University labs and drone training schools keep asking us for a 7-inch FPV quad, the four-rotor kind you fly by live picture. They want to order it from our catalogue, hang a sensor box under it and repair it themselves. Can you design one? Plan on 2,000 a year.

It has to carry 1.2 kg of cargo underneath and still have thrust of 1.3 times its loaded weight. Without cargo I want 30 minutes in the air and no more than 1.8 kg ready to fly. With its props on it must drop into a transport case that is 520 x 420 x 190 mm inside. The picture should be free of blades over a width of 120 degrees, and the camera should set anywhere from level to 35 degrees up. It flies in dry weather from -10 to +40 C. A student who bends an arm or burns out a motor should be able to swap it in the field with hand tools.

Customers already own the rest. Their chargers are for six-cell lithium (22.2 V nominal, 25.2 V full), with an XT60 and a seven-pole JST XH balance plug; count on about 1,100 W from the battery at full draw. They use 5.8 GHz video and 915 MHz control. Their spares are cameras 19 mm wide on M2 screws, boards on a 30.5 mm square with M3, video transmitters on a 20 mm square, and the usual 170 mm SMA antenna. We're a small machining, moulding and bench-assembly shop. We have no carbon sheet to work with, and our press won't fill long plastic sections thinner than 1.25 mm.

---

**What four rotors must lift**

I set out with a goal of 1,450 g ready to fly. With a metal frame the parts add up to about 1.6 kg, so I size for that. With cargo the weight is 2.8 x 9.81 = 27.5 N, and 1.3 times that is 36 N. I take 10 N a rotor as the steady limit.

A 178 mm disc has 0.0249 m2, so 10 N needs an ideal 10^1.5 / sqrt(2 x 1.2 x 0.0249) = 129 W. If half the electrical power gets that far, four rotors draw 1,030 W. The firmware therefore holds the pack to 50 A, which is 1,110 W at 22.2 V.

The structure sees two load cases: a burst of 25 N at any motor, and 35 N on the cargo strap, which is 1.2 kg at 3 g.

**Keeping the blades out of the picture**

The camera sits in the nose, 22 mm ahead of the front motors. A sight line 60 degrees off the nose must pass each front motor by more than the blade's 89 mm. With the front motors at the rear pair's 122 mm from the centre line it passes at 80 mm, and the blades show. At 143.5 mm it passes at 91 mm, even measured from the camera's pivot. So the front arms stand almost square to the body, 6 degrees forward, and the rear arms sweep back at 45 degrees.

Front and rear discs clear each other by 12 mm. The blades span 465 x 367 mm, so the arms need no hinges to fit the case.

**The battery**

Twelve 21700 cells, six in series by two, hold 8.4 Ah or 186 Wh and weigh 840 g. Half an hour in the air at 1.8 kg, with a fifth kept back, takes about 197 Wh. A pouch pack at about 160 Wh/kg would weigh 1.2 kg for that and bring the aircraft to about 1.9 kg, over the limit. Six cells alone would each have to give 50 A; in pairs they give 25 A.

The cells form two blocks, two wide and three high, end to end: 44 x 67 x 148 mm. Moulded spacers hold them. Copper strip 0.3 mm thick joins them, and three links fold between the blocks. Card covers the live ends. The pack is strapped on top, because the cargo needs the underside.

**Arms and decks without carbon**

One sheet with four arms would have the fewest joints, but one bent arm would scrap it. I clamp separate arms, 6 mm thick, between a lower and a middle plate of 3 mm. Each arm has two screws.

The rear arm is the worst case, with its outer screw 122 mm from the motor. Its 10.5 x 6 mm neck gives I = 189 mm4, so 25 N lifts the motor 25 x 122^3 / (3 x 72,000 x 189) = 1.1 mm in aluminium, before the plates give. Glass-epoxy sheet at about 22 GPa would lift 3.6 mm.

At the outer screw about 14 mm of width less a 3.1 mm hole leaves a section modulus of 66 mm3, hence 46 MPa. The arms are 7075-T6, which takes a set at about 270 N at the motor; 6061-T6 would do so at about 150 N. The plates are 6061-T6, soft enough for knurled steel nuts to broach.

All of these are routed, tumbled and anodised; 2,000 a year does not call for blanking dies. A router leaves round corners, so the camera plates' slots have small reliefs that let their ends bear.

**Rotors**

Each propeller sits directly on an outer-rotor motor. Full thrust of 25 N comes at 21,500 rpm, so 10 N comes at about 13,600 rpm, or 1,420 rad/s. With 70% of shaft power useful, that takes 129 / 0.7 / 1,420 = 0.13 N m. At 1,300 rpm a volt the motor makes 0.00735 N m an ampere, so 20 A gives 0.147 N m.

We buy the wound stators, magnets and bearings, and turn the base, shaft, cap and flux ring. Two 4 x 9 x 4 mm bearings carry the shaft. Thrust pulls it upward, and a screw at its lower end passes that through an O-ring and a washer to the lower bearing.

The steel ring is pressed on the aluminium cap with 0.05 mm of interference. Close bands on both can take 0.025 mm of that, and 30 K of cooling another 0.011 mm, so it still grips at -10 C.

The propellers are moulded polycarbonate, in two hands. Equal hands lie on the diagonals, so that yaw can be steered. The blades keep at least 1.25 mm of thickness up to a short wedge at the trailing edge, because our press fills no long section thinner. A moulding trial has to show that the wedge fills, down to its 0.3 mm edge.

**Nose, tail and cargo**

Two small plates hold the camera by its M2 screws, and a curved slot allows 0 to 40 degrees of tilt.

An upright video antenna would end 199 mm above the floor, too tall for the case. I lean it back 34 degrees, and it ends at 172 mm. A moulded TPU mount over the rear posts carries it and the control antenna, and gives way in a knock.

One cargo strap passes through slots along the lower plate's sides and a second goes round the body behind the rear arms, so the cargo can hang under the pack's middle. If one 3 x 3 mm outer rim took half of the 35 N at mid-span, it would see 17.5 x 37 / 8 / 4.5 = 18 MPa.

**Boards and wiring**

Four separate speed controllers on the arms would make each arm harder to swap. One four-channel board and the flight controller share the 30.5 mm pattern, on rubber grommets. Their screws end 2 mm below the top plate, which sets the 21 mm posts.

The power leads are tied to the middle plate, so a pull on the plug spares the solder. Each motor has a three-pole plug at the arm's root. Receiver and video leads have four and five poles, so the receiver cannot be plugged into 9 V. The camera's lead has three.

**Assembly and field repair**

1. Press the nuts into the middle plate and fit the board screws, whose heads the lower plate will cover.
2. Stand the inner arm screws in the lower plate as pilots; add arms, middle plate, outer screws and posts.
3. Fit motors, camera, boards, radios and tail.
4. Pass the top plate over the power plug and screw it down.
5. Strap on the pack, and fit the propellers last.

To change an arm, unplug the motor, cut two tape wraps and take out four motor screws and two arm screws. The arm then slides out. Two hex keys, a knife, new tape and thread lock do it; a new motor also takes an 8 mm spanner for the propeller nut.

**Check against the brief**

- Case: met, at 465 x 367 x 172 mm with propellers on.
- Mass: about 1.6 kg by the sum of the parts; to be weighed.
- Thrust with cargo: 40 / 27.5 = 1.45 times the weight on a full pack, less as it drains; to be tested. As a steady thrust it is missed: at 1.3 times the weight the front motors' plugs carry 18 x 36 / 40 = 16 A against their 15 A.
- Cargo strength: met at 3 g, with 18 MPa in the strap slots' rims and 35 x 91 / 4 / 67 = 12 MPa across the lower plate between the arm screws, against a yield of about 275 MPa.
- Flight time: hover takes about 264 W with the electronics, or 12 A. That is 42 minutes to empty and 34 with a fifth kept back; to be tested.
- Battery draw: met once the firmware's 50 A limit acts; for a moment before that it can be higher.
- Blade-free picture: met, at 122 degrees from the pivot and more from the lens.
- Camera tilt: the range is met, at 40 degrees. I expect the nose posts and the top plate's front corners at the picture's edges, and beyond about 25 degrees the middle of the plate's nose too, which therefore has to be notched deeper before release.
- Temperature: the ring's fit holds; cells and electronics are to be tested in frost and heat. Hovering with cargo draws about 27 A, which makes 27^2 x 0.06 = 44 W in the pack. In 15 minutes that warms uncooled cells by nearly 50 K, on a 40 C day far past their usual 60 C, so the pack's cooling or a shorter flight has to be worked out.
- Field repair, chargers and radio bands: met, with the hand tools above, six cells in series on an XT60 and a seven-pole JST XH plug, and radios for 5.8 GHz and 915 MHz.
- Customers' spares: their mounting sizes are met; the plugs on their boards and cameras are to be tested.

Weak spots, of which I accept the first two; the others stay open, with the motor plugs and the missing fuse as two needs that are missed (the model still has the 15 A plugs and no fuse):

- A hard crash bends an arm for good.
- The centre of mass lies an estimated 13 mm forward, so the front pair carries about 57% of the weight. At 36 N that is 10.3 N a front rotor. The steady 10 N is what the pack's 50 A gives each of four equal rotors; a motor's own steady 0.147 N m allows about 11 N.
- In a long climb at the limit the pins of the motor plugs carry about 16 A on average, the front ones more, against a steady rating of 15 A. With 57% of the weight in front that is 16 x 0.57 / 0.5 = 18 A, and a plug that melts stops a rotor, so before release all four motors need three-pole plugs rated for at least 25 A steady, since the 57% is an estimate, and their room at the arm roots checked. Such plugs are bigger than these of 11 x 5 mm, so the leads' way past the inner posts has to be laid out anew with them.
- The speed controller relies on air stirred by the propellers and must not run at full load in still air. Its temperature at 50 A and +40 C is still to be worked out.
- The pack has no fuse, because a blown one would drop the aircraft. But a crash can short the leads and set the cells alight, so the red lead needs a fuse close to the cells before release, one that carries 50 A steadily, rides out the motors' bursts of up to 107 A and opens only on a short, which draws about 25.2 / 0.06 = 420 A; its type and a place for it ahead of the pack have still to be found.
- There are no legs. The aircraft stands on screw heads 3 mm high, so with a box underneath it takes off from the box and lands on it. I have to ask the buyer whether the boxes can bear that; if not, it needs legs.

design.py (build123d, millimetres) builds the pieces and their assembly, and ends with product, the parts list, where each made piece names the folder of its shop programs. Its other words: bodies: what moves as one, the first standing still; joins: how the copies of a body hold; joints: a tree, each at 0 in the pose drawn; holds_by: the pair that keeps a setting, or hand, or load; stops: copies that meet at the end of a range; cables: drawn only; order: each copy with the way it comes from, and how far; show: about six seconds of the product at work; yearly: how many are made in a year; spec: the ratings, loads, sizes and flows of such a product; drives: what moves each axis; tools: tool points with their payload; balances: it walks, flies, swims or balances; tolerances: datums, sizes and fits that matter, by piece. Part 1 of 3:

FILE: design.py
"""7-inch FPV quadcopter on a split-deck"dead cat" frame. The nose points to -y, the aircraft's left side to +x."""

import math

from build123d import *


# ---- Frame: heights, from the floor up
HEAD_H = 3  # it stands on the cap screws under the lower plate
PLATE_T, ARM_T, TOP_T, CHEEK_T, PAD_T = 3, 6, 2, 2, 2
SHORT_POST = 21
LONG_POST = SHORT_POST + PLATE_T + ARM_T
Z_LOWER = HEAD_H
Z_ARM = Z_LOWER + PLATE_T
Z_MIDDLE = Z_ARM + ARM_T
Z_DECK = Z_MIDDLE + PLATE_T
Z_TOP = Z_DECK + SHORT_POST
Z_PACK = Z_TOP + TOP_T + PAD_T

# ---- Frame: plan. An arm is given by its motor, its heading, and places measured inward from the motor.
FRONT_MOTOR, FRONT_SWEEP, FRONT_BOLTS = (143.5, -94.5), -6, (108, 129)
REAR_MOTOR, REAR_SWEEP, REAR_BOLTS = (122, 94.5), 45, (122, 151)
NECK_W, ROOT_W, PAD_W, PAD_NOSE = 10.5, 14.5, 25, 23.5
BUTT_W = 9  # the roots of a left and a right arm butt on the centre line
NECK_FROM, NECK_TO = 22, 82
FRONT_NOSE_AFT = 4.5  # the front arms' bumpers lean aft, so the right arm is the left one turned over
SHAFT_OPENING = 8
M3_CLEAR, M3_CLOSE, M2_CLEAR, PRESS_NUT_HOLE = 3.2, 3.1, 2.2, 4.2  # the arm screws locate the arms in close holes
NOSE_POST, TAIL_POST = (14.5, -134), (14.5, 62.5)
POST_D, POST_WAIST, POST_END, POST_THREAD, POST_DRILLED = 5, 4.4, 5, 6, 8
STACK_Y, STACK_PITCH = -41.5, 30.5  # standard 30.5 x 30.5 M3 board pattern
VTX_Y, VTX_PITCH = 35, 20  # standard 20 x 20 pattern
RX_Y = 4
TOP_HALF = 19.5  # half width of the top plate under the straps
LOWER_HALF, SIDE_SLOT_X, SIDE_SLOT_W, SIDE_SLOT_L = 28.5, 24, 3, 37  # the lower plate between the arms, and its slots for a cargo strap

# ---- Camera: standard 19 mm micro size
CAMERA_W, CAMERA_BACK, CAMERA_FRONT, LENS_D, LENS_REACH, CAMERA_SOCKET_Z = 19, 6, 4, 14, 13, 3
CAMERA_Y, CAMERA_Z, CAMERA_TILT, CAMERA_TILT_MAX = -116.5, 21.5, 18, 40
TAB_Y, TAB_L, TAB_PLAY, RELIEF_D, CLAMP_R, LOCK_WASHER_T = -118, 7, 0.07, 1.8, 5, 0.5  # anodising takes 0.02 of the play
CHEEK_PINCH = 0.04  # each shoulder of a camera plate stands so much beyond the standoffs, so that the top screws clamp it

# ---- Motor 2807, 1300 KV
MOTOR_PCD, FOOT_T, FOOT_R, FOOT_ARM, FOOT_FILLET = 19, 4, 13, 7, 3.5  # standard foot: four M3 on 19 mm
TUBE_D, TUBE_TOP, LEDGE_D, TUBE_BORE = 11.95, 14, 13.6, 7.8
BEARING_BORE, BEARING_D, BEARING_W, INNER_RING_D, LOWER_BEARING_Z = 4, 9, 4, 5.6, 1.5
BEARING_SEAT = BEARING_D - 0.01
STATOR_D, STATOR_H, STATOR_Z, STATOR_BORE, YOKE_D, TEETH, TOOTH_W, END_TURN = 28, 7, 6.4, 12, 15.4, 12, 2.2, 1.9
POLES, AIR_GAP, MAGNET_H, MAGNET_W, BOND = 14, 0.2, 7.4, 5, 0.03
BELL_D, RING_BORE, RING_Z, RING_TOP = 33.5, 30.8, 5.2, 15.6  # the ring's wall carries the magnets' flux at under 1.7 T
SPIGOT_D, SPIGOT_BORE, SPIGOT_Z = RING_BORE + 0.05, 29, 13.6
COMB_Z, COMB_GAP = SPIGOT_Z - 1.2, MAGNET_W + 0.1  # the spigot ends in teeth that space the magnets
CAP_UNDER, CAP_RIM, CAP_SHOULDER, SEAT_D, SEAT_Z, CAP_BORE = 16, 16.6, 17.8, 12.5, 19.5, 5.5
WINDOWS, WINDOW_IN, WINDOW_OUT, SPOKE_W, WINDOW_R = 6, 7.6, 14.2, 2, 1.4
SERRATIONS, SERRATION_H = 12, 0.3  # V-grooves in the propeller seat
JOURNAL_D, SHAFT_Z, STEP_D, COLLAR_D, COLLAR_Z, HUB_SEAT_D = 4, 0.2, 5.4, 8, 14.8, CAP_BORE + 0.03
STUD_D, STUD_PITCH, THREAD_Z, SHAFT_TOP = 5, 0.8, 24, 34  # standard M5 propeller stud
END_THREAD, END_DRILLED, SHIM_T = 5, 6.5, 0.5
LEAD_IN = 0.3
TAIL_R = 13.5  # where the three leads leave the winding

# ---- Propeller 7 x 3.5, three blades
BLADES, HUB_D, HUB_H, HUB_BORE, HUB_DRAFT = 3, 13, 7, 5.1, 0.5
POCKETS, POCKET_R, POCKET_D, POCKET_H = 6, 4.5, 1.8, 5  # cored from below
BLADE_PITCH, ROOT_ANGLE, CAMBER = 89, 31, 0.035
LEAST_T, TRAIL_T, TRAIL_L = 1.25, 0.3, 1.5  # the mould fills no thinner wall, so the blade keeps it from its round nose to a wedge at the trailing edge
AEROFOIL = [(0, 0.7), (0.25, 1), (0.6, 0.7), (1, 0)]  # share of the way from the nose to the wedge, share of the thickness over the least
BLADE_ROWS = [  # radius, chord, thickness, lead of the chord's middle, its height
    (4, 8, 3.0, 0, 3.5), (10, 10.5, 2.8, 0.3, 3.5), (17, 15, 2.4, 0.8, 3.5), (25, 18.5, 2.1, 1.2, 3.5), (35, 20, 1.8, 1.4, 3.4), (47, 19, 1.65, 1.5, 3.3),
    (59, 16.5, 1.5, 1.4, 3.2), (70, 14, 1.4, 1.2, 3.1), (79, 11.5, 1.35, 0.7, 3), (85, 9.2, 1.3, 0.2, 3), (88, 6, 1.3, -0.3, 3), (89, 4, 1.3, -0.5, 3)]
PROP_NUT_H = 6.5

# Rotors 1 to 4: side, motor, heading of the arm, blade angle, hand (+1 anticlockwise from above), rise of the motor plug.
ROTORS = [(-1, REAR_MOTOR, REAR_SWEEP, 68, -1, 21), (-1, FRONT_MOTOR, FRONT_SWEEP, 107, 1, 33),
          (1, REAR_MOTOR, REAR_SWEEP, 43, 1, 17), (1, FRONT_MOTOR, FRONT_SWEEP, 53, -1, 18)]
WRAP_W, WRAP_T, WRAPS_AT = 14, 0.3, (33, 71)
MR30_AT, MR30_Z, MR30_W, MR30_T, MR30_L, MR30_COVER, MR30_PITCH = 91, 16.2, 11.4, 5.3, 13.5, 5, 3.5

# ---- Board stack
BOARD_T, BOARD_HOLE, BOARD_CORNER = 1.6, 4, 3.5
GROMMET_D, GROMMET_LIP, PRESS_NUT_H = 6.2, 2.5, 1.5
GROMMET_H = 2 * GROMMET_LIP + BOARD_T
Z_GROMMET = Z_DECK + PRESS_NUT_H
Z_ESC = Z_GROMMET + GROMMET_LIP
Z_FC = Z_ESC + GROMMET_H
ESC_W, ESC_L, ESC_TAB_W, ESC_TAB_L, FC_W, FC_L = 43, 41, 20, 5, 39, 39
PHASE_PITCH, PHASE_PAD_X, PHASE_SLOT, BATTERY_PAD, BATTERY_HOLE = 4, 19.9, (1.5, 2.9), (4.5, -22.7), 2.6
SOCKET_DEPTH, SOCKET_H, SOCKET_INSET, PLUG_OUT = 4.3, 2.9, 0.6, 1.5  # JST SH, 1 mm pitch
RX_SOCKET_X, VTX_SOCKET_X = -5, 5
RX_POLES, VTX_POLES = 4, 5  # unlike plugs, so that the receiver's lead cannot reach the transmitter's 9 V
CAPACITOR_D, CAPACITOR_L, CAPACITOR_LEGS, CAPACITOR_Y = 12.5, 20, 5, -71.5
TIE_X, TIE_Y, TIE_W, TIE_T, TIED_LEAD = 6.8, -73.3, 2.5, 1, (8, 25.2)  # the tie round capacitor and power leads
VTX_W, VTX_L, VTX_POST, VTX_H = 28, 33, 4, 12
RX_W, RX_L, RX_H, TAPE_T = 19, 12, 4, 1

# ---- Tail
SLEEVE_D, HOOD_HALF, HOOD_WALL, TAIL_DRAFT = 8.6, 13.3, 3, 1
MOUTH_LEAN = 4  # the hood's open front, between the sleeves, leans so that the mould's halves shut on a slope
TAIL_GRIP = 0.2  # its soft bores are so much smaller than what they hold
ANTENNA_FOOT, ANTENNA_LEAN = (72.2, 28), 34  # the underside of the SMA boss
BOSS_D, BOSS_H = 14, 4  # the boss ends under the antenna's coupling nut, which a spanner must reach
SMA_D, SMA_PITCH, SMA_AF, SMA_HEX_H, SMA_TOP = 6.35, 0.706, 8, 2, 11.5  # standard SMA bulkhead jack, 1/4-36
SMA_WASHER_T, SMA_NUT_H, COUPLING_Z, COUPLING_H = 0.5, 1.6, 7, 6.5
HOOD_WINDOW_W, HOOD_WINDOW_H, HOOD_WINDOW_Z = 12, 9, 16.5
ANTENNA_L, STEM_D, DOME_D, DOME_L = 171, 3.4, 14.5, 18
DIPOLE_Y, DIPOLE_Z, DIPOLE_L, DIPOLE_HUB, CLIP_D, CLIP_L, CLIP_MOUTH = 85.5, 6, 152, 4, 7, 34, 3.2

# ---- Pack: twelve 21700 cells, two wide, three high
CELL_D, CELL_L, CELL_PITCH, BUTTON_D, BUTTON_H = 21.4, 70.2, 22.7, 9, 0.4
SPACER_W, SPACER_H, SPACER_T, SPACER_HOLE, SPACER_INSET = 31, 53, 3, 7.8, 10
CELL_SEAT, SEAT_LEAD_IN = 21.8, 0.2  # takes the largest sleeved 21700, 21.7 across
STRIP_T, STRIP_W, STRIP_L, FILM_T, FRONT_FOAM, REAR_FOAM = 0.3, 16, 30, 0.3, 3, 1.5
SHEET_T, SENSE_HOLE, LINER_T, BAND_W, BAND_T, FILM_LAP = 0.5, 4, 0.3, 25, 0.2, 6.5
PACK_Y = -12.5  # the joint between the two blocks of cells
PACK_W, PACK_H = CELL_PITCH + CELL_D, 2 * CELL_PITCH + CELL_D
PACK_Z = Z_PACK + FILM_T + PACK_H / 2
FOLD_R = SHEET_T / 2 + STRIP_T  # the outside of a link's fold, which lies flush with the pack's right side
BLOCK_L = FOLD_R + CELL_L + STRIP_T
END_Y = BLOCK_L + SHEET_T  # the outer faces of the end sheets
LUG_X, LUG_L = PACK_W / 2 - 0.3, 8  # the negative strip's lug, bent forward beside the black lead
GROOVE_X = 18.9  # the groove between two cells, in which the black lead runs forward
HUMP = (18, -BLOCK_L - 4, 7.5, -1, 20)  # x, y, radius, lowest and highest centre of the bulge over the leads
SEAL = (19, -9, 14, 15, 10.5)  # x, z, width, height, depth of the silicone in the film's mouth
RED_X, RED_TURN, RED_WAY = 17.5, 10, (0.55, -0.62, -0.55)  # the red lead runs down the front face to this height, and turns out
BALANCE_Z = 9
SEAM_INSET, SEAM_W, SEAM_DEPTH = 2, 0.5, 0.3
STRAP_W, STRAP_T, STRAP_CROWN, LOOP_WIRE, LOOP_GAP = 25, 1.3, 3, 1.6, 7
STRAPS = {"front": (-61.5, 24, -14), "rear": (16, 10, 0)}  # y, then heights of the loop and of the free end from the pack's middle

# ---- Loose plugs: back of the cover, the way it points, the way across its poles
XT60_W, XT60_T, XT60_PITCH, XT60_COVER = 15.6, 8.1, 7.2, 7
CRAFT_PLUG = ((-1, -119.5, 50), (-0.05, -0.55, 0.83), (0.9, -0.35, -0.2))
PACK_PLUG = ((24.5, -140, 24.5), (-0.5, -0.65, -0.57), (0.75, 0, -0.66))
BALANCE_PLUG = ((13, -115, 75), (-0.6, -0.65, -0.45), (0, -0.57, 0.82))
PACK_WIRE, POWER_WIRE, MOTOR_WIRE, SENSE_WIRE, SIGNAL_WIRE, COAX = 5, 4.2, 2.3, 1.2, 0.8, 1.2  # silicone wire of 10, 12, 18, 26 and 30 AWG

UP = (Align.CENTER, Align.CENTER, Align.MIN)
DOWN = (Align.CENTER, Align.CENTER, Align.MAX)


def along_arm(motor, sweep, inward):
    return motor[0] - inward * math.cos(math.radians(sweep)), motor[1] - inward * math.sin(math.radians(sweep))


def pairs(*points):
    return [(side * x, y) for x, y in points for side in (-1, 1)]


def square(pitch, y=0):
    return pairs((pitch / 2, y - pitch / 2), (pitch / 2, y + pitch / 2))


OUTER_BOLTS = pairs(along_arm(FRONT_MOTOR, FRONT_SWEEP, FRONT_BOLTS[0]), along_arm(REAR_MOTOR, REAR_SWEEP, REAR_BOLTS[0]))
INNER_BOLTS = pairs(along_arm(FRONT_MOTOR, FRONT_SWEEP, FRONT_BOLTS[1]), along_arm(REAR_MOTOR, REAR_SWEEP, REAR_BOLTS[1]))
STACK_BOLTS = square(STACK_PITCH, STACK_Y)
ALL_POSTS = pairs(NOSE_POST) + INNER_BOLTS + pairs(TAIL_POST)
CHEEK_X = (CAMERA_W + CHEEK_T) / 2


def outline(corners):
    """A face from corners (x, y, radius)."""
    edges, ends = [], []
    for before, (x, y, r), after in zip([corners[-1], *corners], corners, [*corners[1:], corners[0]]):
        at = Vector(x, y)
        a, b = (Vector(*before[:2]) - at).normalized(), (Vector(*after[:2]) - at).normalized()
        half = math.radians(a.get_angle(b)) / 2
        ends.append((at + a * (r / math.tan(half)), at + b * (r / math.tan(half)), at + (a + b).normalized() * (r / math.sin(half) - r), r))
    for (start, end, middle, r), following in zip(ends, [*ends[1:], ends[0]]):
        if r:
            edges.append(Edge.make_three_point_arc(start, middle, end))
        edges.append(Edge.make_line(end, following[0]))
    face = Face(Wire(edges))
    return face if face.normal_at().Z > 0 else -face


def both_sides(half):
    """The corners of a shape that is symmetric about x = 0, from those of its left half."""
    return [*half, *((-x, y, r) for x, y, r in reversed(half) if x)]


def flipped(corners):
    return [(-x, y, r) for x, y, r in corners]


def turned(points):
    """A solid of revolution about z from its half section (radius, z)."""
    return Solid.revolve(Face(Wire.make_polygon([(r, 0, z) for r, z in points])), 360, Axis.Z)


# ================================================================ Frame
# The arms are 7075-T6, nearly as strong as carbon; the plates are 6061-T6, which the press nuts can broach.


def tab_slots():
    """Square-ended slots for the camera plates' tabs. The cutter's reliefs lie in the long sides, so that the ends bear."""
    wide, long = CHEEK_T + TAB_PLAY, TAB_L + TAB_PLAY
    with BuildSketch() as slots:
        with Locations(*pairs((CHEEK_X, TAB_Y))):
            Rectangle(wide, long)
            with GridLocations(wide, long - RELIEF_D, 2, 2):
                Circle(RELIEF_D / 2)
    return slots.sketch


def make_lower_plate():
    with BuildPart() as plate:
        with BuildSketch():
            add(outline(both_sides([(0, -135, 20), (15, -139.5, 4), (19, -134, 5), (19, -91, 3), (41.5, -90, 5.5), (42, -77, 5.5), (LOWER_HALF, -72, 9),
                                    (LOWER_HALF, -8, 12), (43.5, 8.5, 5), (36, 16, 5), (20, 0, 10)])))
            add(outline(both_sides([(7, -129, 2.5), (5, -112, 2.5)])), mode=Mode.SUBTRACT)  # window under the lens
            add(outline(both_sides([(0, -107, 2), (6.4, -99, 2), (0, -91, 2)])), mode=Mode.SUBTRACT)  # lightening window
            with Locations((0, TIE_Y + 2)):
                RectangleRounded(18, 9, 3, mode=Mode.SUBTRACT)  # the lead tie is turned through this window
            with Locations(*pairs((SIDE_SLOT_X, STACK_Y))):
                SlotOverall(SIDE_SLOT_L, SIDE_SLOT_W, rotation=90, mode=Mode.SUBTRACT)
            add(tab_slots(), mode=Mode.SUBTRACT)
            with Locations(*OUTER_BOLTS, *INNER_BOLTS):
                Circle(M3_CLOSE / 2, mode=Mode.SUBTRACT)
            with Locations(*pairs(NOSE_POST), *STACK_BOLTS):  # the last four admit a key to the stack screws
                Circle(M3_CLEAR / 2, mode=Mode.SUBTRACT)
        extrude(amount=PLATE_T)
    return plate.part


def make_middle_plate():
    with BuildPart() as plate:
        with BuildSketch():
            add(outline(both_sides([(9, -88, 6), (41.5, -89.5, 5.5), (42, -78, 5), (22.5, -64, 12), (22.5, -14, 12), (43, 8.5, 4.8), (36, 15.5, 4.8),
                                    (18.5, 5, 6), (18.5, 28, 20), (21, 42, 30), (19, 67, 5), (9, 67, 4), (0, 62, 8)])))
            for y, long in ((STACK_Y, 12), (VTX_Y, 8), (-12, 6)):  # lightening windows
                add(outline(both_sides([(0, y - long, 2), (0.8 * long, y, 2), (0, y + long, 2)])), mode=Mode.SUBTRACT)
            with Locations(*OUTER_BOLTS, *STACK_BOLTS):
                Circle(PRESS_NUT_HOLE / 2, mode=Mode.SUBTRACT)
            with Locations(*INNER_BOLTS):
                Circle(M3_CLOSE / 2, mode=Mode.SUBTRACT)
            with Locations(*pairs(TAIL_POST), *square(VTX_PITCH, VTX_Y)):
                Circle(M3_CLEAR / 2, mode=Mode.SUBTRACT)
            with Locations(*pairs((TIE_X, TIE_Y))):
                SlotCenterToCenter(TIE_W, 2 * TIE_T, rotation=90, mode=Mode.SUBTRACT)
        extrude(amount=PLATE_T)
    return plate.part


def make_top_plate():
    with BuildPart() as plate:
        with BuildSketch():
            add(outline(both_sides([(0, -127, 8), (14, -139.5, 3.8), (19, -134, 5), (18, -98, 20), (21, -82, 12), (TOP_HALF, -76, 8), (TOP_HALF, -46, 6),
                                    (21.5, -41, 6), (21.5, -6, 6), (TOP_HALF, -1, 6), (TOP_HALF, 40, 20), (18.5, 66.8, 4.2), (9, 66.8, 4), (0, 61, 8)])))
            add(outline(both_sides([(9, -109, 3), (10.5, -89, 3)])), mode=Mode.SUBTRACT)  # window for the power plug and its leads
            for y in (-62, -31, 12, 43):  # lightening windows under the pack
                add(outline(both_sides([(0, y - 3, 1.5), (10, y - 13, 1.5)])), mode=Mode.SUBTRACT)
                add(outline(both_sides([(0, y + 3, 1.5), (10, y + 13, 1.5)])), mode=Mode.SUBTRACT)
                window = [(3, y, 1.5), (13, y - 10, 1.5), (13, y + 10, 1.5)]
                add([outline(window), outline(flipped(window))], mode=Mode.SUBTRACT)
            add(tab_slots(), mode=Mode.SUBTRACT)
            with Locations(*ALL_POSTS):
                Circle(M3_CLEAR / 2, mode=Mode.SUBTRACT)
        extrude(amount=TOP_T)
    return plate.part


def arm(motor, sweep, bolts, nose_aside=0):
    """The left arm; the right one is the same turned over. The motor's axis is the origin, and the root lies toward -x."""
    edge = [(6, PAD_W / 2, 8), (-6, PAD_W / 2, 8), (3 - NECK_FROM, NECK_W / 2, 9), (-NECK_TO - 2, NECK_W / 2, 40), (4 - bolts[0], ROOT_W / 2, 40)]
    butt = [((y * math.sin(math.radians(sweep)) - motor[0]) / math.cos(math.radians(sweep)), y, 1) for y in (BUTT_W / 2, -BUTT_W / 2)]
    nose = [(13, nose_aside / 3 - 8, 8), (PAD_NOSE, nose_aside - 3.5, 3.5), (PAD_NOSE, nose_aside + 3.5, 3.5), (13, nose_aside / 3 + 8, 8)]
    with BuildPart() as part:
        with BuildSketch():
            add(outline([*nose, *edge, *butt, *((x, -y, r) for x, y, r in reversed(edge))]))
            Circle(SHAFT_OPENING / 2, mode=Mode.SUBTRACT)
            with PolarLocations(MOTOR_PCD / 2, 4, 45):
                Circle(M3_CLEAR / 2, mode=Mode.SUBTRACT)
            with Locations(*((-s, 0) for s in bolts)):
                Circle(M3_CLOSE / 2, mode=Mode.SUBTRACT)
        extrude(amount=ARM_T)
    return part.part


def make_front_arm():
    return arm(FRONT_MOTOR, FRONT_SWEEP, FRONT_BOLTS, FRONT_NOSE_AFT)


def make_rear_arm():
    return arm(REAR_MOTOR, REAR_SWEEP, REAR_BOLTS)


def make_camera_plate():
    """Drawn flat: x is the aircraft's y, and y the height above the lower plate."""
    front, back = TAB_Y - TAB_L / 2, TAB_Y + TAB_L / 2
    low, high = 0.3 - PLATE_T, LONG_POST + TOP_T - 0.3
    foot, head = -CHEEK_PINCH, LONG_POST + CHEEK_PINCH
    with BuildPart() as plate:
        with BuildSketch():
            add(outline([(-131, foot, 0.5), (front, foot, 0), (front, low, 0.5), (back, low, 0.5), (back, foot, 0), (-103, foot, 0.5), (-109, 9, 6), (-109, 22, 6),
                         (-106, head, 0.5), (back, head, 0), (back, high, 0.5), (front, high, 0.5), (front, head, 0),
                         (-128, head, 0.5), (-122, 21, 6), (-122, 11, 6)]))
            with Locations(*((x + way * RELIEF_D / 2, y) for x, way in ((front, -1), (back, 1)) for y in (foot, head))):
                Circle(RELIEF_D / 2, mode=Mode.SUBTRACT)  # cutter reliefs in the shoulders
            with Locations((CAMERA_Y, CAMERA_Z - Z_ARM)):
                Circle(M2_CLEAR / 2, mode=Mode.SUBTRACT)
            play = math.degrees((M2_CLEAR - 2) / 2 / CLAMP_R)
            with BuildLine(mode=Mode.PRIVATE):  # the second screw's slot ends the tilt
                swing = CenterArc((CAMERA_Y, CAMERA_Z - Z_ARM), CLAMP_R, -90 - play, 2 * play - CAMERA_TILT_MAX)
            SlotArc(swing, M2_CLEAR, mode=Mode.SUBTRACT)
        extrude(amount=CHEEK_T)
    return plate.part


def standoff_side(length):
    """Its outside as (radius, z), from the foot up."""
    r, waist = POST_D / 2, POST_WAIST / 2
    return [(r - LEAD_IN, 0), (r, LEAD_IN), (r, POST_END), (waist, POST_END + 2), (waist, length - POST_END - 2), (r, length - POST_END),
            (r, length - LEAD_IN), (r - LEAD_IN, length)]


def standoff(length):
    hole = [(0, POST_DRILLED + 0.75), (1.25, POST_DRILLED), (1.25, POST_THREAD), (1.5, POST_THREAD), (1.5, 0)]  # M3
    with BuildPart() as post:
        with BuildSketch(Plane.XZ):
            Polygon(*hole, *standoff_side(length), *((r, length - z) for r, z in reversed(hole)), align=None)
        revolve(axis=Axis.Z)
    return post.part


def make_long_standoff():
    return standoff(LONG_POST)


def make_short_standoff():
    return standoff(SHORT_POST)


def make_battery_pad():  # it lies under both rows of cells and is notched for two screw heads
    x, y, notch = 17, 63, 11.8
    with BuildPart() as pad:
        with BuildSketch():
            add(outline(both_sides([(x, -y, 4), (x, -4.5, 1), (notch, -4.5, 3), (notch, 4.5, 3), (x, 4.5, 1), (x, y, 4)])))
            with GridLocations(0, 40, 1, 3):
                SlotOverall(30, 8, rotation=90, mode=Mode.SUBTRACT)
        extrude(amount=PAD_T)
    return pad.part


# ================================================================ Motor and propeller


def make_motor_base():
    tube, seat, c = TUBE_D / 2, BEARING_SEAT / 2, LEAD_IN
    low, high = LOWER_BEARING_Z + BEARING_W, TUBE_TOP - BEARING_W
    with BuildPart() as base:
        with BuildSketch(Plane.XZ):
            Polygon((seat + c, 0), (FOOT_R, 0), (FOOT_R, FOOT_T), (LEDGE_D / 2, FOOT_T), (LEDGE_D / 2, STATOR_Z), (tube, STATOR_Z), (tube, TUBE_TOP - c),
                    (tube - c, TUBE_TOP), (seat + c, TUBE_TOP), (seat, TUBE_TOP - c), (seat, high), (TUBE_BORE / 2, high), (TUBE_BORE / 2, low),
                    (seat, low), (seat, c), align=None)
        revolve(axis=Axis.Z)
        with BuildSketch():
            with PolarLocations(0, 4):
                add(outline(foot_notch()))
            with PolarLocations(MOTOR_PCD / 2, 4, 45):
                Circle(1.5)  # M3
        extrude(amount=FOOT_T, mode=Mode.SUBTRACT)
    return base.part


def foot_notch():
    """The opening between two arms of the foot, for cooling air and the leads."""
    root = FOOT_ARM / math.sqrt(2) + 1
    return [(root, 0, FOOT_FILLET), (root + FOOT_R, -FOOT_R, 0), (root + FOOT_R, FOOT_R, 0)]


def make_stator_core():
    with BuildPart() as core:
        with BuildSketch(Plane.XY.offset(STATOR_Z)):
            Circle(STATOR_D / 2)
            Circle(STATOR_D / 2 - 1, mode=Mode.SUBTRACT)
            with PolarLocations(STATOR_D / 2, TEETH, 180 / TEETH):
                Rectangle(3, 1.6, mode=Mode.SUBTRACT)  # slot openings
            with PolarLocations((STATOR_D + YOKE_D) / 4 - 0.5, TEETH):
                Rectangle((STATOR_D - YOKE_D) / 2, TOOTH_W)
            Circle(YOKE_D / 2)
            Circle(STATOR_BORE / 2, mode=Mode.SUBTRACT)
        extrude(amount=STATOR_H)
    return core.part


def make_winding():
    inner, outer, middle = YOKE_D / 2 + 0.1, STATOR_D / 2 - 1.4, STATOR_Z + STATOR_H / 2
    with BuildPart() as coil:
        for r, wide in ((inner, 3.9), (outer, 6)):
            with BuildSketch(Plane.YZ.offset(r)):
                with Locations((0, middle)):
                    RectangleRounded(wide, STATOR_H + 2 * END_TURN, 0.45 * wide)
        loft()
        with Locations((outer, 0, middle)):
            Box(STATOR_D, TOOTH_W, STATOR_H, mode=Mode.SUBTRACT)
    with BuildPart() as winding:
        with PolarLocations(0, TEETH):
            add(coil.part)
        with BuildSketch(Plane.XY.offset(STATOR_Z - END_TURN + 0.2)):  # the links from coil to coil
            Circle(inner + 1.5)
            Circle(inner - 0.3, mode=Mode.SUBTRACT)
        extrude(amount=1)
        with Locations((1.5 - TAIL_R, 0, 0.1)):  # the three sleeved joints to the leads
            Box(3, 3 * MOTOR_WIRE + 0.3, STATOR_Z - END_TURN + 0.5, align=UP)
    return winding.part


def make_outer_ring():
    r, shield = BEARING_D / 2, INNER_RING_D / 2 + 0.1
    with BuildPart() as ring:
        add(turned([(r - 0.6, 0), (r, 0), (r, BEARING_W), (r - 0.6, BEARING_W), (r - 0.6, BEARING_W - 0.3), (shield, BEARING_W - 0.3), (shield, 0.3), (r - 0.6, 0.3)]))
    return ring.part


def ring_of(outside, inside, height):
    with BuildPart() as ring:
        Cylinder(outside / 2, height, align=UP)
        Cylinder(inside / 2, height, align=UP, mode=Mode.SUBTRACT)
    return ring.part


def cap_top():
    """The bell cap's outside as (radius, z), from the propeller seat to the rim."""
    return [(SEAT_D / 2, SEAT_Z), (SEAT_D / 2 + 0.5, SEAT_Z - 0.5), (BELL_D / 2 - 1.2, CAP_SHOULDER), (BELL_D / 2, CAP_RIM)]


def make_bell_cap():
    bore, c = CAP_BORE / 2, LEAD_IN
    with BuildPart() as cap:
        with BuildSketch(Plane.XZ):
            Polygon((bore, SEAT_Z), *cap_top(), (BELL_D / 2, RING_TOP), (SPIGOT_D / 2, RING_TOP), (SPIGOT_D / 2, COMB_Z + c), (SPIGOT_D / 2 - c, COMB_Z),
                    (SPIGOT_BORE / 2, COMB_Z), (SPIGOT_BORE / 2, CAP_UNDER), (bore + c, CAP_UNDER), (bore, CAP_UNDER + c), align=None)
        revolve(axis=Axis.Z)
        with BuildSketch(Plane.XY.offset(COMB_Z)):
            with PolarLocations(SPIGOT_D / 2, POLES):
                Rectangle(4, COMB_GAP)  # a pocket for each magnet
        extrude(amount=SPIGOT_Z - COMB_Z, mode=Mode.SUBTRACT)
        extrude(cap_windows(), amount=SEAT_Z, mode=Mode.SUBTRACT)
        for k in range(SERRATIONS // 2):
            with BuildSketch(Plane.XZ.rotated((0, 0, k * 360 / SERRATIONS))):
                Polygon((0, SEAT_Z - SERRATION_H), (SERRATION_H, SEAT_Z), (-SERRATION_H, SEAT_Z), align=None)
            extrude(amount=SEAT_D / 2 + 1, both=True, mode=Mode.SUBTRACT)
    return cap.part


def cap_windows():
    with BuildSketch() as windows:
        Circle(WINDOW_OUT)
        Circle(WINDOW_IN, mode=Mode.SUBTRACT)
        with PolarLocations(WINDOW_OUT / 2, WINDOWS, 180 / WINDOWS):
            Rectangle(WINDOW_OUT + 1, SPOKE_W, mode=Mode.SUBTRACT)
        fillet(windows.vertices(), WINDOW_R)
    return windows.sketch


def make_flux_ring():
    out, bore, c = BELL_D / 2, RING_BORE / 2, LEAD_IN
    with BuildPart() as ring:
        with BuildSketch(Plane.XZ):
            Polygon((bore, RING_Z + c), (bore + c, RING_Z), (out, RING_Z), (out, RING_TOP), (bore + c, RING_TOP), (bore, RING_TOP - c), align=None)
        revolve(axis=Axis.Z)
    return ring.part


def make_magnet():
    with BuildPart() as magnet:
        with BuildSketch(Plane.XY.offset(SPIGOT_Z)):
            Circle(RING_BORE / 2 - BOND)
            Circle(STATOR_D / 2 + AIR_GAP, mode=Mode.SUBTRACT)
            Rectangle(RING_BORE, MAGNET_W, align=(Align.MIN, Align.CENTER), mode=Mode.INTERSECT)
        extrude(amount=-MAGNET_H)
    return magnet.part


def make_balancing_putty():
    """Each bell is spun and balanced to 3 mg with a dab under the magnets; its place and size differ from bell to bell"""
    with BuildPart() as putty:
        with BuildSketch(Plane.XZ):
            with Locations((RING_BORE / 2, SPIGOT_Z - MAGNET_H)):
                Rectangle(1, 0.7, align=(Align.MAX, Align.MAX))
        revolve(axis=Axis.Z, revolution_arc=9)
    return putty.part


def make_motor_shaft():
    j, seat, stud, c = JOURNAL_D / 2, HUB_SEAT_D / 2, STUD_D / 2, LEAD_IN
    with BuildPart() as shaft:
        with BuildSketch(Plane.XZ):
            Polygon((0, SHAFT_Z + END_DRILLED + 0.5), (0.8, SHAFT_Z + END_DRILLED), (0.8, SHAFT_Z + END_THREAD), (1, SHAFT_Z + END_THREAD), (1, SHAFT_Z),  # M2
                    (j - c, SHAFT_Z), (j, SHAFT_Z + c), (j, TUBE_TOP), (STEP_D / 2, TUBE_TOP), (STEP_D / 2, COLLAR_Z), (COLLAR_D / 2, COLLAR_Z),
                    (COLLAR_D / 2, CAP_UNDER), (seat, CAP_UNDER), (seat, SEAT_Z - 0.7), (stud, SEAT_Z - 0.2), (stud, SHAFT_TOP - 0.6), (stud - 0.6, SHAFT_TOP),
                    (0, SHAFT_TOP), align=None)
        revolve(axis=Axis.Z)
    return shaft.part


def blade_point(row, hand, aft, above=0):
    """A point of a section, so far aft of its nose and above its camber line."""
    r, chord, _, lead, height = row
    angle, u = min(math.atan(BLADE_PITCH / (2 * math.pi * r)), math.radians(ROOT_ANGLE)), aft / chord
    ahead, up = chord / 2 - aft, CAMBER * chord * (4 * u * (1 - u) - 0.5) + above
    return Vector(r, hand * (lead + ahead * math.cos(angle) - up * math.sin(angle)), height + ahead * math.sin(angle) + up * math.cos(angle))


def half_thickness(row, full=AEROFOIL[0][1]):
    """Also the radius of the nose."""
    return (LEAST_T + full * (row[2] - LEAST_T)) / 2


def blade_section(row, hand):
    chord, nose, edge = row[1], half_thickness(row), blade_point(row, hand, row[1])
    upper, lower = ([blade_point(row, hand, nose + u * (chord - nose - TRAIL_L), side * half_thickness(row, full)) for u, full in AEROFOIL] for side in (1, -1))
    wedge = [lower[-1], edge - (0, 0, TRAIL_T / 2), edge + (0, 0, TRAIL_T / 2), upper[-1]]
    return Wire([Edge.make_spline(upper[::-1]), Edge.make_three_point_arc(upper[0], blade_point(row, hand, 0), lower[0]), Edge.make_spline(lower),
                 *(Edge.make_line(a, b) for a, b in zip(wedge, wedge[1:]))])


def propeller(hand):
    blade = Solid.make_loft([blade_section(row, hand) for row in BLADE_ROWS])
    draft = HUB_H * math.tan(math.radians(HUB_DRAFT))
    with BuildPart() as prop:
        Cone(HUB_D / 2, HUB_D / 2 - draft, HUB_H, align=UP)
        with PolarLocations(0, BLADES):
            add(blade)
        Cylinder(HUB_BORE / 2, HUB_H, align=UP, mode=Mode.SUBTRACT)
        with PolarLocations(POCKET_R, POCKETS, 180 / POCKETS):
            Cone(POCKET_D / 2, POCKET_D / 2 - draft, POCKET_H, align=UP, mode=Mode.SUBTRACT)
    return prop.part


def make_propeller_cw():
    return propeller(-1)


def make_propeller_ccw():
    return propeller(1)


def make_prop_nut():
    with BuildPart() as nut:
        with BuildSketch():
            RegularPolygon(4, 6, major_radius=False)
        extrude(amount=PROP_NUT_H - 1.7)
        add(turned([(0, 0), (5.7, 0), (5.7, 0.8), (3.9, 1.6), (3.9, PROP_NUT_H - 0.7), (3.2, PROP_NUT_H), (0, PROP_NUT_H)]))
        Cylinder(STUD_D / 2, PROP_NUT_H, align=UP, mode=Mode.SUBTRACT)
    return nut.part


def make_o_ring():
    with BuildPart() as ring:
        Torus(2.5, 0.5)
    return ring.part


# ================================================================ Fasteners


def screw(d, length, head_d, head_h, key, button=False):
    r, top = d / 2, head_d / 2
    with BuildPart() as part:
        with BuildSketch(Plane.XZ):
            with BuildLine():
                Polyline((top, 0.15 * head_h), (top, 0), (r, 0), (r, 0.12 * d - length), (0.76 * r, -length), (0, -length), (0, head_h), (0.42 * top, head_h))
                if button:
                    RadiusArc((0.42 * top, head_h), (top, 0.15 * head_h), 1.1 * top)
                else:
                    Polyline((0.42 * top, head_h), (0.9 * top, head_h), (top, 0.9 * head_h), (top, 0.15 * head_h))
            make_face()
        revolve(axis=Axis.Z)
        with BuildSketch(Plane.XY.offset(head_h)):
            RegularPolygon(key / 2, 6, major_radius=False)
        extrude(amount=-0.55 * head_h, mode=Mode.SUBTRACT)
    return part.part


def cap_screw(length):
    return screw(3, length, 5.5, HEAD_H, 2.5)


def button_screw(length):
    return screw(3, length, 5.7, 1.65, 2, button=True)


def make_press_nut():
    """Its knurl, 4.7 across, broaches itself into the anodised plate and is drawn at the hole's size"""
    shank = PRESS_NUT_HOLE / 2
    with BuildPart() as nut:
        add(turned([(1.5, -PRESS_NUT_H), (shank - LEAD_IN, -PRESS_NUT_H), (shank, LEAD_IN - PRESS_NUT_H), (shank, 0), (2.8, 0), (2.8, PRESS_NUT_H), (1.5, PRESS_NUT_H)]))
    return nut.part


def make_lock_washer():
    with BuildPart() as washer:
        add(ring_of(4.4, 2.1, LOCK_WASHER_T))
        Box(0.3, 3, LOCK_WASHER_T, align=(Align.CENTER, Align.MIN, Align.MIN), mode=Mode.SUBTRACT)
    return washer.part


def make_stack_nut():
    with BuildPart() as nut:
        with BuildSketch():
            RegularPolygon(2.75, 6, major_radius=False)
        extrude(amount=2.4)
        Cylinder(2.6, 4, align=UP)
        Cylinder(1.5, 4, align=UP, mode=Mode.SUBTRACT)
    return nut.part


# ================================================================ Boards and radios


def make_esc_board():
    with BuildPart() as board:
        with BuildSketch():
            add(outline(both_sides([(ESC_TAB_W / 2, -ESC_L / 2 - ESC_TAB_L, 1), (ESC_TAB_W / 2, -ESC_L / 2, 1), (ESC_W / 2, -ESC_L / 2, BOARD_CORNER),
                                    (ESC_W / 2, ESC_L / 2, BOARD_CORNER)])))
            with GridLocations(2 * PHASE_PAD_X, PHASE_PITCH, 2, 6):
                SlotOverall(PHASE_SLOT[1], PHASE_SLOT[0], rotation=90, mode=Mode.SUBTRACT)
            with Locations(*pairs(BATTERY_PAD)):
                Circle(BATTERY_HOLE / 2, mode=Mode.SUBTRACT)
            with Locations(*square(STACK_PITCH)):
                Circle(BOARD_HOLE / 2, mode=Mode.SUBTRACT)
        extrude(amount=BOARD_T)
    return board.part


def make_flight_board():
    with BuildPart() as board:
        with BuildSketch():
            RectangleRounded(FC_W, FC_L, BOARD_CORNER)
            with Locations(*square(STACK_PITCH)):
                Circle(BOARD_HOLE / 2, mode=Mode.SUBTRACT)
        extrude(amount=BOARD_T)
    return board.part


def make_grommet():
    r, neck = GROMMET_D / 2, BOARD_HOLE / 2
    with BuildPart() as grommet:
        add(turned([(1.5, 0), (r - 0.5, 0), (r, 0.5), (r, GROMMET_LIP), (neck, GROMMET_LIP), (neck, GROMMET_LIP + BOARD_T), (r, GROMMET_LIP + BOARD_T),
                    (r, GROMMET_H - 0.5), (r - 0.5, GROMMET_H), (1.5, GROMMET_H)]))
    return grommet.part


def sh_connector(poles):
    """A JST SH socket with its keyed plug in it. The mouth is at y = 0 and looks to +y."""
    with BuildPart() as pair:
        Box(poles + 2, SOCKET_DEPTH, SOCKET_H, align=(Align.CENTER, Align.MAX, Align.MIN))
        with Locations((0, 0, SOCKET_H / 2)):
            Box(poles + 1, PLUG_OUT, 2.2, align=(Align.CENTER, Align.MIN, Align.CENTER))
    return pair.part


def make_capacitor():
    """Its legs point to +y and lie on the speed controller's tab."""
    reach = STACK_Y + BATTERY_PAD[1] - CAPACITOR_Y
    with BuildPart() as capacitor:
        with BuildSketch(Plane.XZ):
            Circle(CAPACITOR_D / 2)
        extrude(amount=CAPACITOR_L)
        fillet(capacitor.edges().filter_by(GeomType.CIRCLE), 0.8)
        with Locations(*((x, 0, 0) for x in (-CAPACITOR_LEGS / 2, CAPACITOR_LEGS / 2))):
            Box(0.8, reach, 2 * (Z_DECK + CAPACITOR_D / 2 - Z_ESC - BOARD_T), align=(Align.CENTER, Align.MIN, Align.CENTER))
    return capacitor.part


def make_lead_tie():
    """Through the middle plate, round the capacitor and both power leads, so that a pull on the plug spares the solder."""
    x, top = TIE_X - TIE_T / 2, Z_DECK + CAPACITOR_D
    room = outline(both_sides([(x, Z_MIDDLE, 0), (x, Z_DECK, 0), (TIED_LEAD[0] + 3.2, top, POWER_WIRE / 2)]))
    with BuildPart() as tie:
        with BuildSketch(Plane.XZ):
            add(room)
            offset(amount=TIE_T)
            add(room, mode=Mode.SUBTRACT)
        extrude(amount=TIE_W / 2, both=True)
        with Locations((-x, 0, top + TIE_T / 2)):
            Box(5, 4.7, 3.1, align=UP)  # the ratchet head
    return tie.part


def make_video_transmitter():
    with BuildPart() as unit:
        with BuildSketch(Plane.XY.offset(VTX_POST)):
            RectangleRounded(VTX_W, VTX_L, 2)
        extrude(amount=VTX_H - VTX_POST)
        with Locations((0, 0, VTX_H)):
            with GridLocations(3, 0, 8, 1):
                Box(1.6, VTX_L, 3, align=DOWN, mode=Mode.SUBTRACT)  # cooling fins
        with Locations(*square(VTX_PITCH)):
            Cylinder(2.6, VTX_POST, align=UP)
            Cylinder(1.5, 5, align=UP, mode=Mode.SUBTRACT)
        with Locations((0, VTX_L / 2, VTX_POST + 2.5)):
            Cylinder(1.8, 5, rotation=(90, 0, 0))  # MMCX socket with its plug
        with Locations((VTX_SOCKET_X, -VTX_L / 2, VTX_POST + 2.5)):
            Box(VTX_POLES + 2, 2 * PLUG_OUT, SOCKET_H)  # JST SH socket with its plug
    return unit.part


def make_receiver():
    with BuildPart() as unit:
        Box(RX_W, RX_L, RX_H, align=UP)
        fillet(unit.edges().filter_by(Axis.X), 1.2)
        with Locations((-RX_W / 2, 0, RX_H / 2)):
            Box(2 * PLUG_OUT, RX_POLES + 2, SOCKET_H)  # JST SH socket with its plug
        with Locations((RX_W / 2, 0, RX_H / 2)):
            Cylinder(1.2, 2 * PLUG_OUT, rotation=(0, 90, 0))  # snap-on coaxial socket with its plug
    return unit.part


def make_foam_tape():
    with BuildPart() as tape:
        with BuildSketch():
            RectangleRounded(RX_W - 2, RX_L - 2, 1)
        extrude(amount=TAPE_T)
    return tape.part


def make_camera():
    """Its pivot is the x axis, and it looks to -y."""
    with BuildPart() as camera:
        with BuildSketch(Plane.XZ.offset(-CAMERA_BACK)):
            RectangleRounded(CAMERA_W, CAMERA_W, 2.5)
        extrude(amount=CAMERA_BACK + CAMERA_FRONT)
        with Locations(Plane.XZ):
            add(turned([(0, CAMERA_FRONT), (8, CAMERA_FRONT), (7.5, CAMERA_FRONT + 2), (6, CAMERA_FRONT + 2), (6, LENS_REACH - 5), (LENS_D / 2, LENS_REACH - 5),
                        (LENS_D / 2, LENS_REACH - 0.6), (LENS_D / 2 - 0.6, LENS_REACH), (4.5, LENS_REACH), (4.5, LENS_REACH - 1), (0, LENS_REACH - 1)]))
        with Locations((0, CAMERA_BACK, CAMERA_SOCKET_Z)):
            Box(5, 2 * PLUG_OUT, SOCKET_H)  # its socket and plug
        with Locations(*((x, 0, z) for x, z in pairs((CAMERA_W / 2, 0), (CAMERA_W / 2, -CLAMP_R)))):
            Cylinder(1, 8, rotation=(0, 90, 0), mode=Mode.SUBTRACT)  # M2
    return camera.part


def make_camera_glass():
    with BuildPart() as glass:
        with BuildSketch():
            with BuildLine():
                Polyline((0, -LENS_REACH - 1), (0, 1 - LENS_REACH), (4.5, 1 - LENS_REACH), (4.5, 0.4 - LENS_REACH))
                TangentArc((0, -LENS_REACH - 1), (4.5, 0.4 - LENS_REACH), tangent=(1, 0))
            make_face()
        revolve(axis=Axis.Y)
    return glass.part


# ================================================================ Tail

ANTENNA_AT = Pos(0, *ANTENNA_FOOT) * Rot(-ANTENNA_LEAN, 0, 0)
HOOD_TOP, CLIP_FRONT = Z_TOP - 3, DIPOLE_Y - CLIP_D / 2
HOOD_FOOT = [(68.5, Z_DECK, 0), (72, 19, 2), (CLIP_FRONT + 0.2, DIPOLE_Z, 0)]  # the lower edge of the side walls


def boss_plane(aft):
    """(y, z) on the underside of the boss, so far aft of its axis."""
    lean = math.radians(ANTENNA_LEAN)
    return ANTENNA_FOOT[0] + aft * math.cos(lean), ANTENNA_FOOT[1] - aft * math.sin(lean)


def hood_mouth(z):
    """(y, z) on the hood's front edge."""
    return TAIL_POST[1] - (HOOD_TOP - z) * math.tan(math.radians(MOUTH_LEAN)), z


def hood_solid(side, foot_half):
    """A side profile between two flanks that lean inward by the draft."""
    with BuildPart() as solid:
        with BuildSketch(Plane.YZ):
            add(outline(side))
        extrude(amount=foot_half, both=True)
        with BuildSketch():
            Rectangle(2 * foot_half, 4 * DIPOLE_Y)
        extrude(amount=Z_TOP, taper=TAIL_DRAFT, mode=Mode.INTERSECT)
    return solid.part


def hood_room():
    ceiling = boss_plane(-4.5)
    return hood_solid([(*hood_mouth(1), 0), (CLIP_FRONT + 0.3, 1, 0), (CLIP_FRONT + 0.1, DIPOLE_Z + 4, 0), (*boss_plane(9.5), 2), (*ceiling, 0),
                       (*hood_mouth(ceiling[1]), 0)], HOOD_HALF - HOOD_WALL)

def clip_room():
    """The dipole's seat, open downward"""
    mouth = CLIP_MOUTH / 2
    with BuildPart() as room:
        with BuildSketch(Plane.YZ):
            with Locations((DIPOLE_Y, DIPOLE_Z)):
                Circle((DIPOLE_HUB - TAIL_GRIP) / 2)
                Polygon((-mouth, 0), (-mouth, -1.6), (-mouth - 1, -4), (mouth + 1, -4), (mouth, -1.6), (mouth, 0), align=None)
        extrude(amount=CLIP_L / 2, both=True)
        with Locations((0, CLIP_FRONT + 1, DIPOLE_Z + 1.5)):
            Box(4, 4, 5.5, align=DOWN)
    return room.part


def hood_window():
    """Through the rear wall, narrower outward by the draft."""
    with BuildPart() as window:
        with BuildSketch(Plane.XZ.offset(4 - CLIP_FRONT)):
            with Locations((0, HOOD_WINDOW_Z)):
                RectangleRounded(HOOD_WINDOW_W, HOOD_WINDOW_H, 3)
        extrude(amount=-CLIP_L, taper=TAIL_DRAFT)
    return window.part


def jack_pocket():
    """Holds the jack's hexagon by two flats against turning. It opens straight downward, so its front corner is drawn out."""
    flat, corner, drawn_out = SMA_AF / 2, SMA_AF / math.sqrt(3), SMA_HEX_H * math.tan(math.radians(ANTENNA_LEAN))
    ceiling = outline(both_sides([(0, -corner - drawn_out, 0), (flat, -corner / 2 - drawn_out, 0), (flat, corner / 2, 0), (0, corner, 0)]))
    return Solid.extrude(ANTENNA_AT * Pos(0, 0, SMA_HEX_H) * ceiling, (0, 0, -2 * SMA_HEX_H))


def jack_hole():
    return ANTENNA_AT * Pos(0, 0, SMA_HEX_H) * Solid.make_cylinder(SMA_D / 2 + 0.1, BOSS_H - SMA_HEX_H)


def make_tail_mount():
    slope = math.tan(math.radians(TAIL_DRAFT))
    with BuildPart() as mount:
        add(hood_solid([(*hood_mouth(Z_DECK), 0), *HOOD_FOOT, (DIPOLE_Y + 2.8, DIPOLE_Z, 0), (DIPOLE_Y - 1.5, 23, 10), (70, HOOD_TOP, 4), (*hood_mouth(HOOD_TOP), 0)], HOOD_HALF))
        with BuildSketch(Plane.YZ):
            with Locations((DIPOLE_Y, DIPOLE_Z)):
                Circle(CLIP_D / 2)
        extrude(amount=CLIP_L / 2, both=True)
        add([hood_room(), clip_room(), hood_window()], mode=Mode.SUBTRACT)
        with Locations(*((x, y, Z_DECK) for x, y in pairs(TAIL_POST))):
            Cone(SLEEVE_D / 2, SLEEVE_D / 2 - slope * SHORT_POST, SHORT_POST, align=UP)
            Cylinder((POST_D - TAIL_GRIP) / 2, SHORT_POST, align=UP, mode=Mode.SUBTRACT)
        with Locations(ANTENNA_AT * Pos(0, 0, SMA_HEX_H)):  # the boss tapers by more than it leans, so that it has no undercut
            tall = BOSS_H - SMA_HEX_H
            Cone(BOSS_D / 2, BOSS_D / 2 - tall * math.tan(math.radians(ANTENNA_LEAN + TAIL_DRAFT)), tall, align=UP)
        add([jack_pocket(), jack_hole()], mode=Mode.SUBTRACT)
    return mount.part


def sma_hexagon(height):
    with BuildPart() as nut:
        with BuildSketch():
            RegularPolygon(SMA_AF / 2, 6, major_radius=False, rotation=30)
            Circle(SMA_D / 2, mode=Mode.SUBTRACT)
        extrude(amount=height)
    return nut.part


def make_sma_jack():
    with BuildPart() as jack:
        add(sma_hexagon(SMA_HEX_H))
        Cylinder(SMA_D / 2, SMA_TOP, align=UP)
        Cylinder(1.6, 4, align=DOWN)
    return jack.part


def make_video_antenna():
    """Its coupling nut draws it down on the jack's end, metal on metal, clear of the jack's own nut."""
    stem, dome, neck, top = STEM_D / 2, DOME_D / 2, ANTENNA_L - DOME_L, COUPLING_Z + COUPLING_H
    with BuildPart() as antenna:
        with BuildSketch(Plane.XZ):
            add(outline([(0, SMA_TOP, 0), (3.5, SMA_TOP, 0), (3.5, top + 0.5, 0), (stem, top + 3, 0), (stem, neck - 5, 0), (2.9, neck - 4, 0.5),
                         (2.9, neck - 1, 0), (dome, neck + 1.5, 3), (dome, ANTENNA_L, 3.5), (0, ANTENNA_L, 0)]))
        revolve(axis=Axis.Z)
        with Locations((0, 0, COUPLING_Z)):
            add(sma_hexagon(COUPLING_H))
    return antenna.part


def make_dipole():
    with BuildPart() as dipole:
        for d, length in ((DIPOLE_HUB, CLIP_L + 5), (1.1, DIPOLE_L)):
            Cylinder(d / 2, length, rotation=(0, 90, 0))
        with GridLocations(DIPOLE_L - 9, 0, 2, 1):
            Cylinder(0.95, 9, rotation=(0, 90, 0))  # end caps
    return dipole.part


# ================================================================ Pack and plugs


def make_cell():
    """The positive button is at the top."""
    with BuildPart() as cell:
        Cylinder(CELL_D / 2, CELL_L - BUTTON_H, align=UP)
        chamfer(cell.edges().filter_by(GeomType.CIRCLE), 0.4)
        Cylinder(BUTTON_D / 2, CELL_L, align=UP)
    return cell.part


def make_insulator():
    """Fish paper over the whole rim of the can, round the positive button."""
    return ring_of(CELL_D, BUTTON_D + 2, STRIP_T)


def make_cell_spacer():
    """Six cells are bonded into its seats and carry each other through it; the sense wires pass through its holes."""
    seat = CELL_SEAT / 2
    with BuildPart() as spacer:
        with BuildSketch():
            Rectangle(SPACER_W, SPACER_H)
            with GridLocations(CELL_PITCH, CELL_PITCH, 2, 3):
                Circle(seat, mode=Mode.SUBTRACT)
            with GridLocations(0, CELL_PITCH, 1, 2):
                Circle(SPACER_HOLE / 2, mode=Mode.SUBTRACT)
        extrude(amount=SPACER_T)
        with Locations((0, 0, SPACER_T)):
            with GridLocations(CELL_PITCH, CELL_PITCH, 2, 3):
                Cone(seat, seat + SEAT_LEAD_IN, 3 * SEAT_LEAD_IN, align=DOWN, mode=Mode.SUBTRACT)
    return spacer.part


def make_pair_strip():
    """The pack's positive end. The red lead is lap-soldered to its round end before it is welded on."""
    x, y = STRIP_L / 2, STRIP_W / 2
    with BuildPart() as strip:
        with BuildSketch():
            add(outline([(-x, -y, 1), (x + 5.5, -y, y - 0.5), (x + 5.5, y, y - 0.5), (-x, y, 1)]))
        extrude(amount=STRIP_T)
    return strip.part


LINK_NECK = (-STRIP_W / 2, 0.5)  # the fold keeps inside the pack's round corner
LUG_EDGES = (4.5, 12.5)  # the lug keeps 3 mm from the next row of cells


def link_leaf():
    """One leaf of a link, from one side of its neck round to the other."""
    x, y = STRIP_L / 2, STRIP_W / 2
    return [(x, -y, 1), (x, y, 1), (-x, y, 2), (-x - 5, LINK_NECK[1], 1)]


def make_fold_link():
    """Joins a pair of the rear block to a pair of the front block. It is welded flat to both, as they stand side by side, and folds as they are turned together."""
    fold = FOLD_R - PACK_W / 2
    with BuildPart() as link:
        with BuildSketch(Plane.XY, Plane.XY.offset(STRIP_T + SHEET_T)):
            add(outline([(fold, LINK_NECK[0], 0), *link_leaf(), (fold, LINK_NECK[1], 0)]))
        extrude(amount=STRIP_T)
        with BuildSketch(Plane.XZ.offset(-LINK_NECK[1])):
            with Locations((fold, FOLD_R)):
                Circle(FOLD_R)
                Circle(FOLD_R - STRIP_T, mode=Mode.SUBTRACT)
                Rectangle(2 * FOLD_R, 3 * FOLD_R, align=(Align.MIN, Align.CENTER), mode=Mode.SUBTRACT)
        extrude(amount=LINK_NECK[1] - LINK_NECK[0])
    return link.part


def terminal_plate():
    """The flat part of the negative strip, from one side of its lug round to the other."""
    x, y = STRIP_L / 2, STRIP_W / 2
    return [(x + 5.2, LUG_EDGES[1], 1), (x - 2, y, 2), (-x, y, 1), (-x, -y, 1), (x + 1, -y, 2), (x + 5, -2, 2), (x + 5, LUG_EDGES[0], 0.5)]


def make_terminal_strip():
    """The pack's negative end. The black lead is lap-soldered along its lug before it is welded on."""
    bend = LUG_X - 2 * STRIP_T
    with BuildPart() as strip:
        with BuildSketch():
            add(outline([(bend, LUG_EDGES[1], 0), *terminal_plate(), (bend, LUG_EDGES[0], 0)]))
        extrude(amount=STRIP_T)
        with BuildSketch(Plane.XZ.offset(-LUG_EDGES[1])):
            with Locations((bend, 2 * STRIP_T)):
                Circle(2 * STRIP_T)
                Circle(STRIP_T, mode=Mode.SUBTRACT)
                Rectangle(1, 1, align=(Align.MIN, Align.MAX), mode=Mode.INTERSECT)
            with Locations((LUG_X, LUG_L)):
                Rectangle(STRIP_T, LUG_L - 2 * STRIP_T, align=(Align.MAX, Align.MAX))
        extrude(amount=LUG_EDGES[1] - LUG_EDGES[0])
    return strip.part


def make_bridge_strip():
    """Joins two pairs in series."""
    with BuildPart() as strip:
        with BuildSketch():
            RectangleRounded(STRIP_L, CELL_PITCH + STRIP_W, 1)
            Circle(SPACER_HOLE / 2, mode=Mode.SUBTRACT)
        extrude(amount=STRIP_T)
    return strip.part


END_HALF_W, END_HALF_H, END_R = (PACK_W - 1) / 2, (PACK_H - 1) / 2, CELL_D / 2  # the outline of sheets and pads
FRONT_TAP = (13.5, 5)  # where a sense wire is soldered to the front bridge


def end_piece(thick, left_side=(), holes=(), right=END_HALF_W):
    """A sheet or pad across the pack. left_side: the corners of its notches, from the bottom up; holes: x, height, diameter."""
    with BuildPart() as piece:
        with BuildSketch():
            add(outline([(-right, -END_HALF_H, END_R), (END_HALF_W, -END_HALF_H, END_R), *(left_side or [(END_HALF_W, END_HALF_H, END_R)]), (-right, END_HALF_H, END_R)]))
            for x, y, d in holes:
                with Locations((x, y)):
                    Circle(d / 2, mode=Mode.SUBTRACT)
        extrude(amount=thick)
    return piece.part


def groove_notch(x, half):
    low, high = -CELL_PITCH / 2 - half, -CELL_PITCH / 2 + half
    return [(END_HALF_W, low, 0.5), (x, low, 1.5), (x, high, 1.5), (END_HALF_W, high, 0.5)]


SENSE_HOLES = [(0, side * CELL_PITCH / 2, SENSE_HOLE) for side in (-1, 1)]


def make_rear_sheet():
    return end_piece(SHEET_T)


def make_middle_sheet():
    """Lies in the links' folds, and keeps the sense wires off their edges."""
    return end_piece(SHEET_T, [*groove_notch(SPACER_W / 2, 6.5), (END_HALF_W, END_HALF_H, END_R)], SENSE_HOLES, right=PACK_W / 2 - FOLD_R)


def make_front_sheet():
    """Covers the front strips. Its openings over copper all lie under the silicone."""
    window = [(END_HALF_W, 16, 0.5), (12.5, 16, 1.5), (12.5, 24, 1.5), (END_HALF_W, 24, 0.5), (END_HALF_W, END_HALF_H, 8)]
    return end_piece(SHEET_T, [*groove_notch(GROOVE_X - PACK_WIRE / 2, PACK_WIRE / 2), *window], [*SENSE_HOLES, (*FRONT_TAP, 3)])


def make_rear_foam():
    return end_piece(REAR_FOAM)


def make_front_foam():
    """Notched for the silicone, with two channels for the sense wires."""
    x, low = HUMP[0] - HUMP[2], SEAL[1] - SEAL[3] / 2
    return end_piece(FRONT_FOAM, [(END_HALF_W, low, 1), (x, low, 1), (x, -2, 1), (0, -15, 2), (-3.5, -12, 2), (6.5, 5, 1), (6.5, 8.8, 1), (-3, 8.8, 2), (-3, 14, 2), (x, 14, 1),
                                  (x, END_HALF_H, 2)])


def make_groove_liner():
    """Fish paper between the black lead and the cells."""
    root = GROOVE_X - PACK_WIRE / 2
    with BuildPart() as liner:
        with BuildSketch(Plane.XZ.offset(STRIP_T - BLOCK_L)):
            with Locations((root - LINER_T, -CELL_PITCH / 2)):
                Rectangle(4.4, CELL_PITCH - 8, align=(Align.MIN, Align.CENTER))
            with Locations((CELL_PITCH / 2, 0), (CELL_PITCH / 2, -CELL_PITCH)):
                Circle(CELL_D / 2, mode=Mode.SUBTRACT)
            with BuildSketch(mode=Mode.SUBTRACT):
                with Locations((root, -CELL_PITCH / 2)):
                    Rectangle(CELL_D, CELL_PITCH, align=(Align.MIN, Align.CENTER))
                with Locations((CELL_PITCH / 2, 0), (CELL_PITCH / 2, -CELL_PITCH)):
                    Circle(CELL_D / 2 + LINER_T, mode=Mode.SUBTRACT)
        extrude(amount=2 * BLOCK_L - STRIP_T)
    return liner.part


def pack_prism(grow, front, rear):
    with BuildPart() as prism:
        with BuildSketch(Plane.XZ.offset(-rear)):
            RectangleRounded(PACK_W + 2 * grow, PACK_H + 2 * grow, CELL_D / 2 + grow)
        extrude(amount=rear - front)
    return prism.part


def make_joint_band():
    """Binds the two blocks together, and covers the folds."""
    with BuildPart() as band:
        add(pack_prism(BAND_T, -BAND_W / 2, BAND_W / 2))
        add(pack_prism(0, -BAND_W / 2, BAND_W / 2), mode=Mode.SUBTRACT)
    return band.part
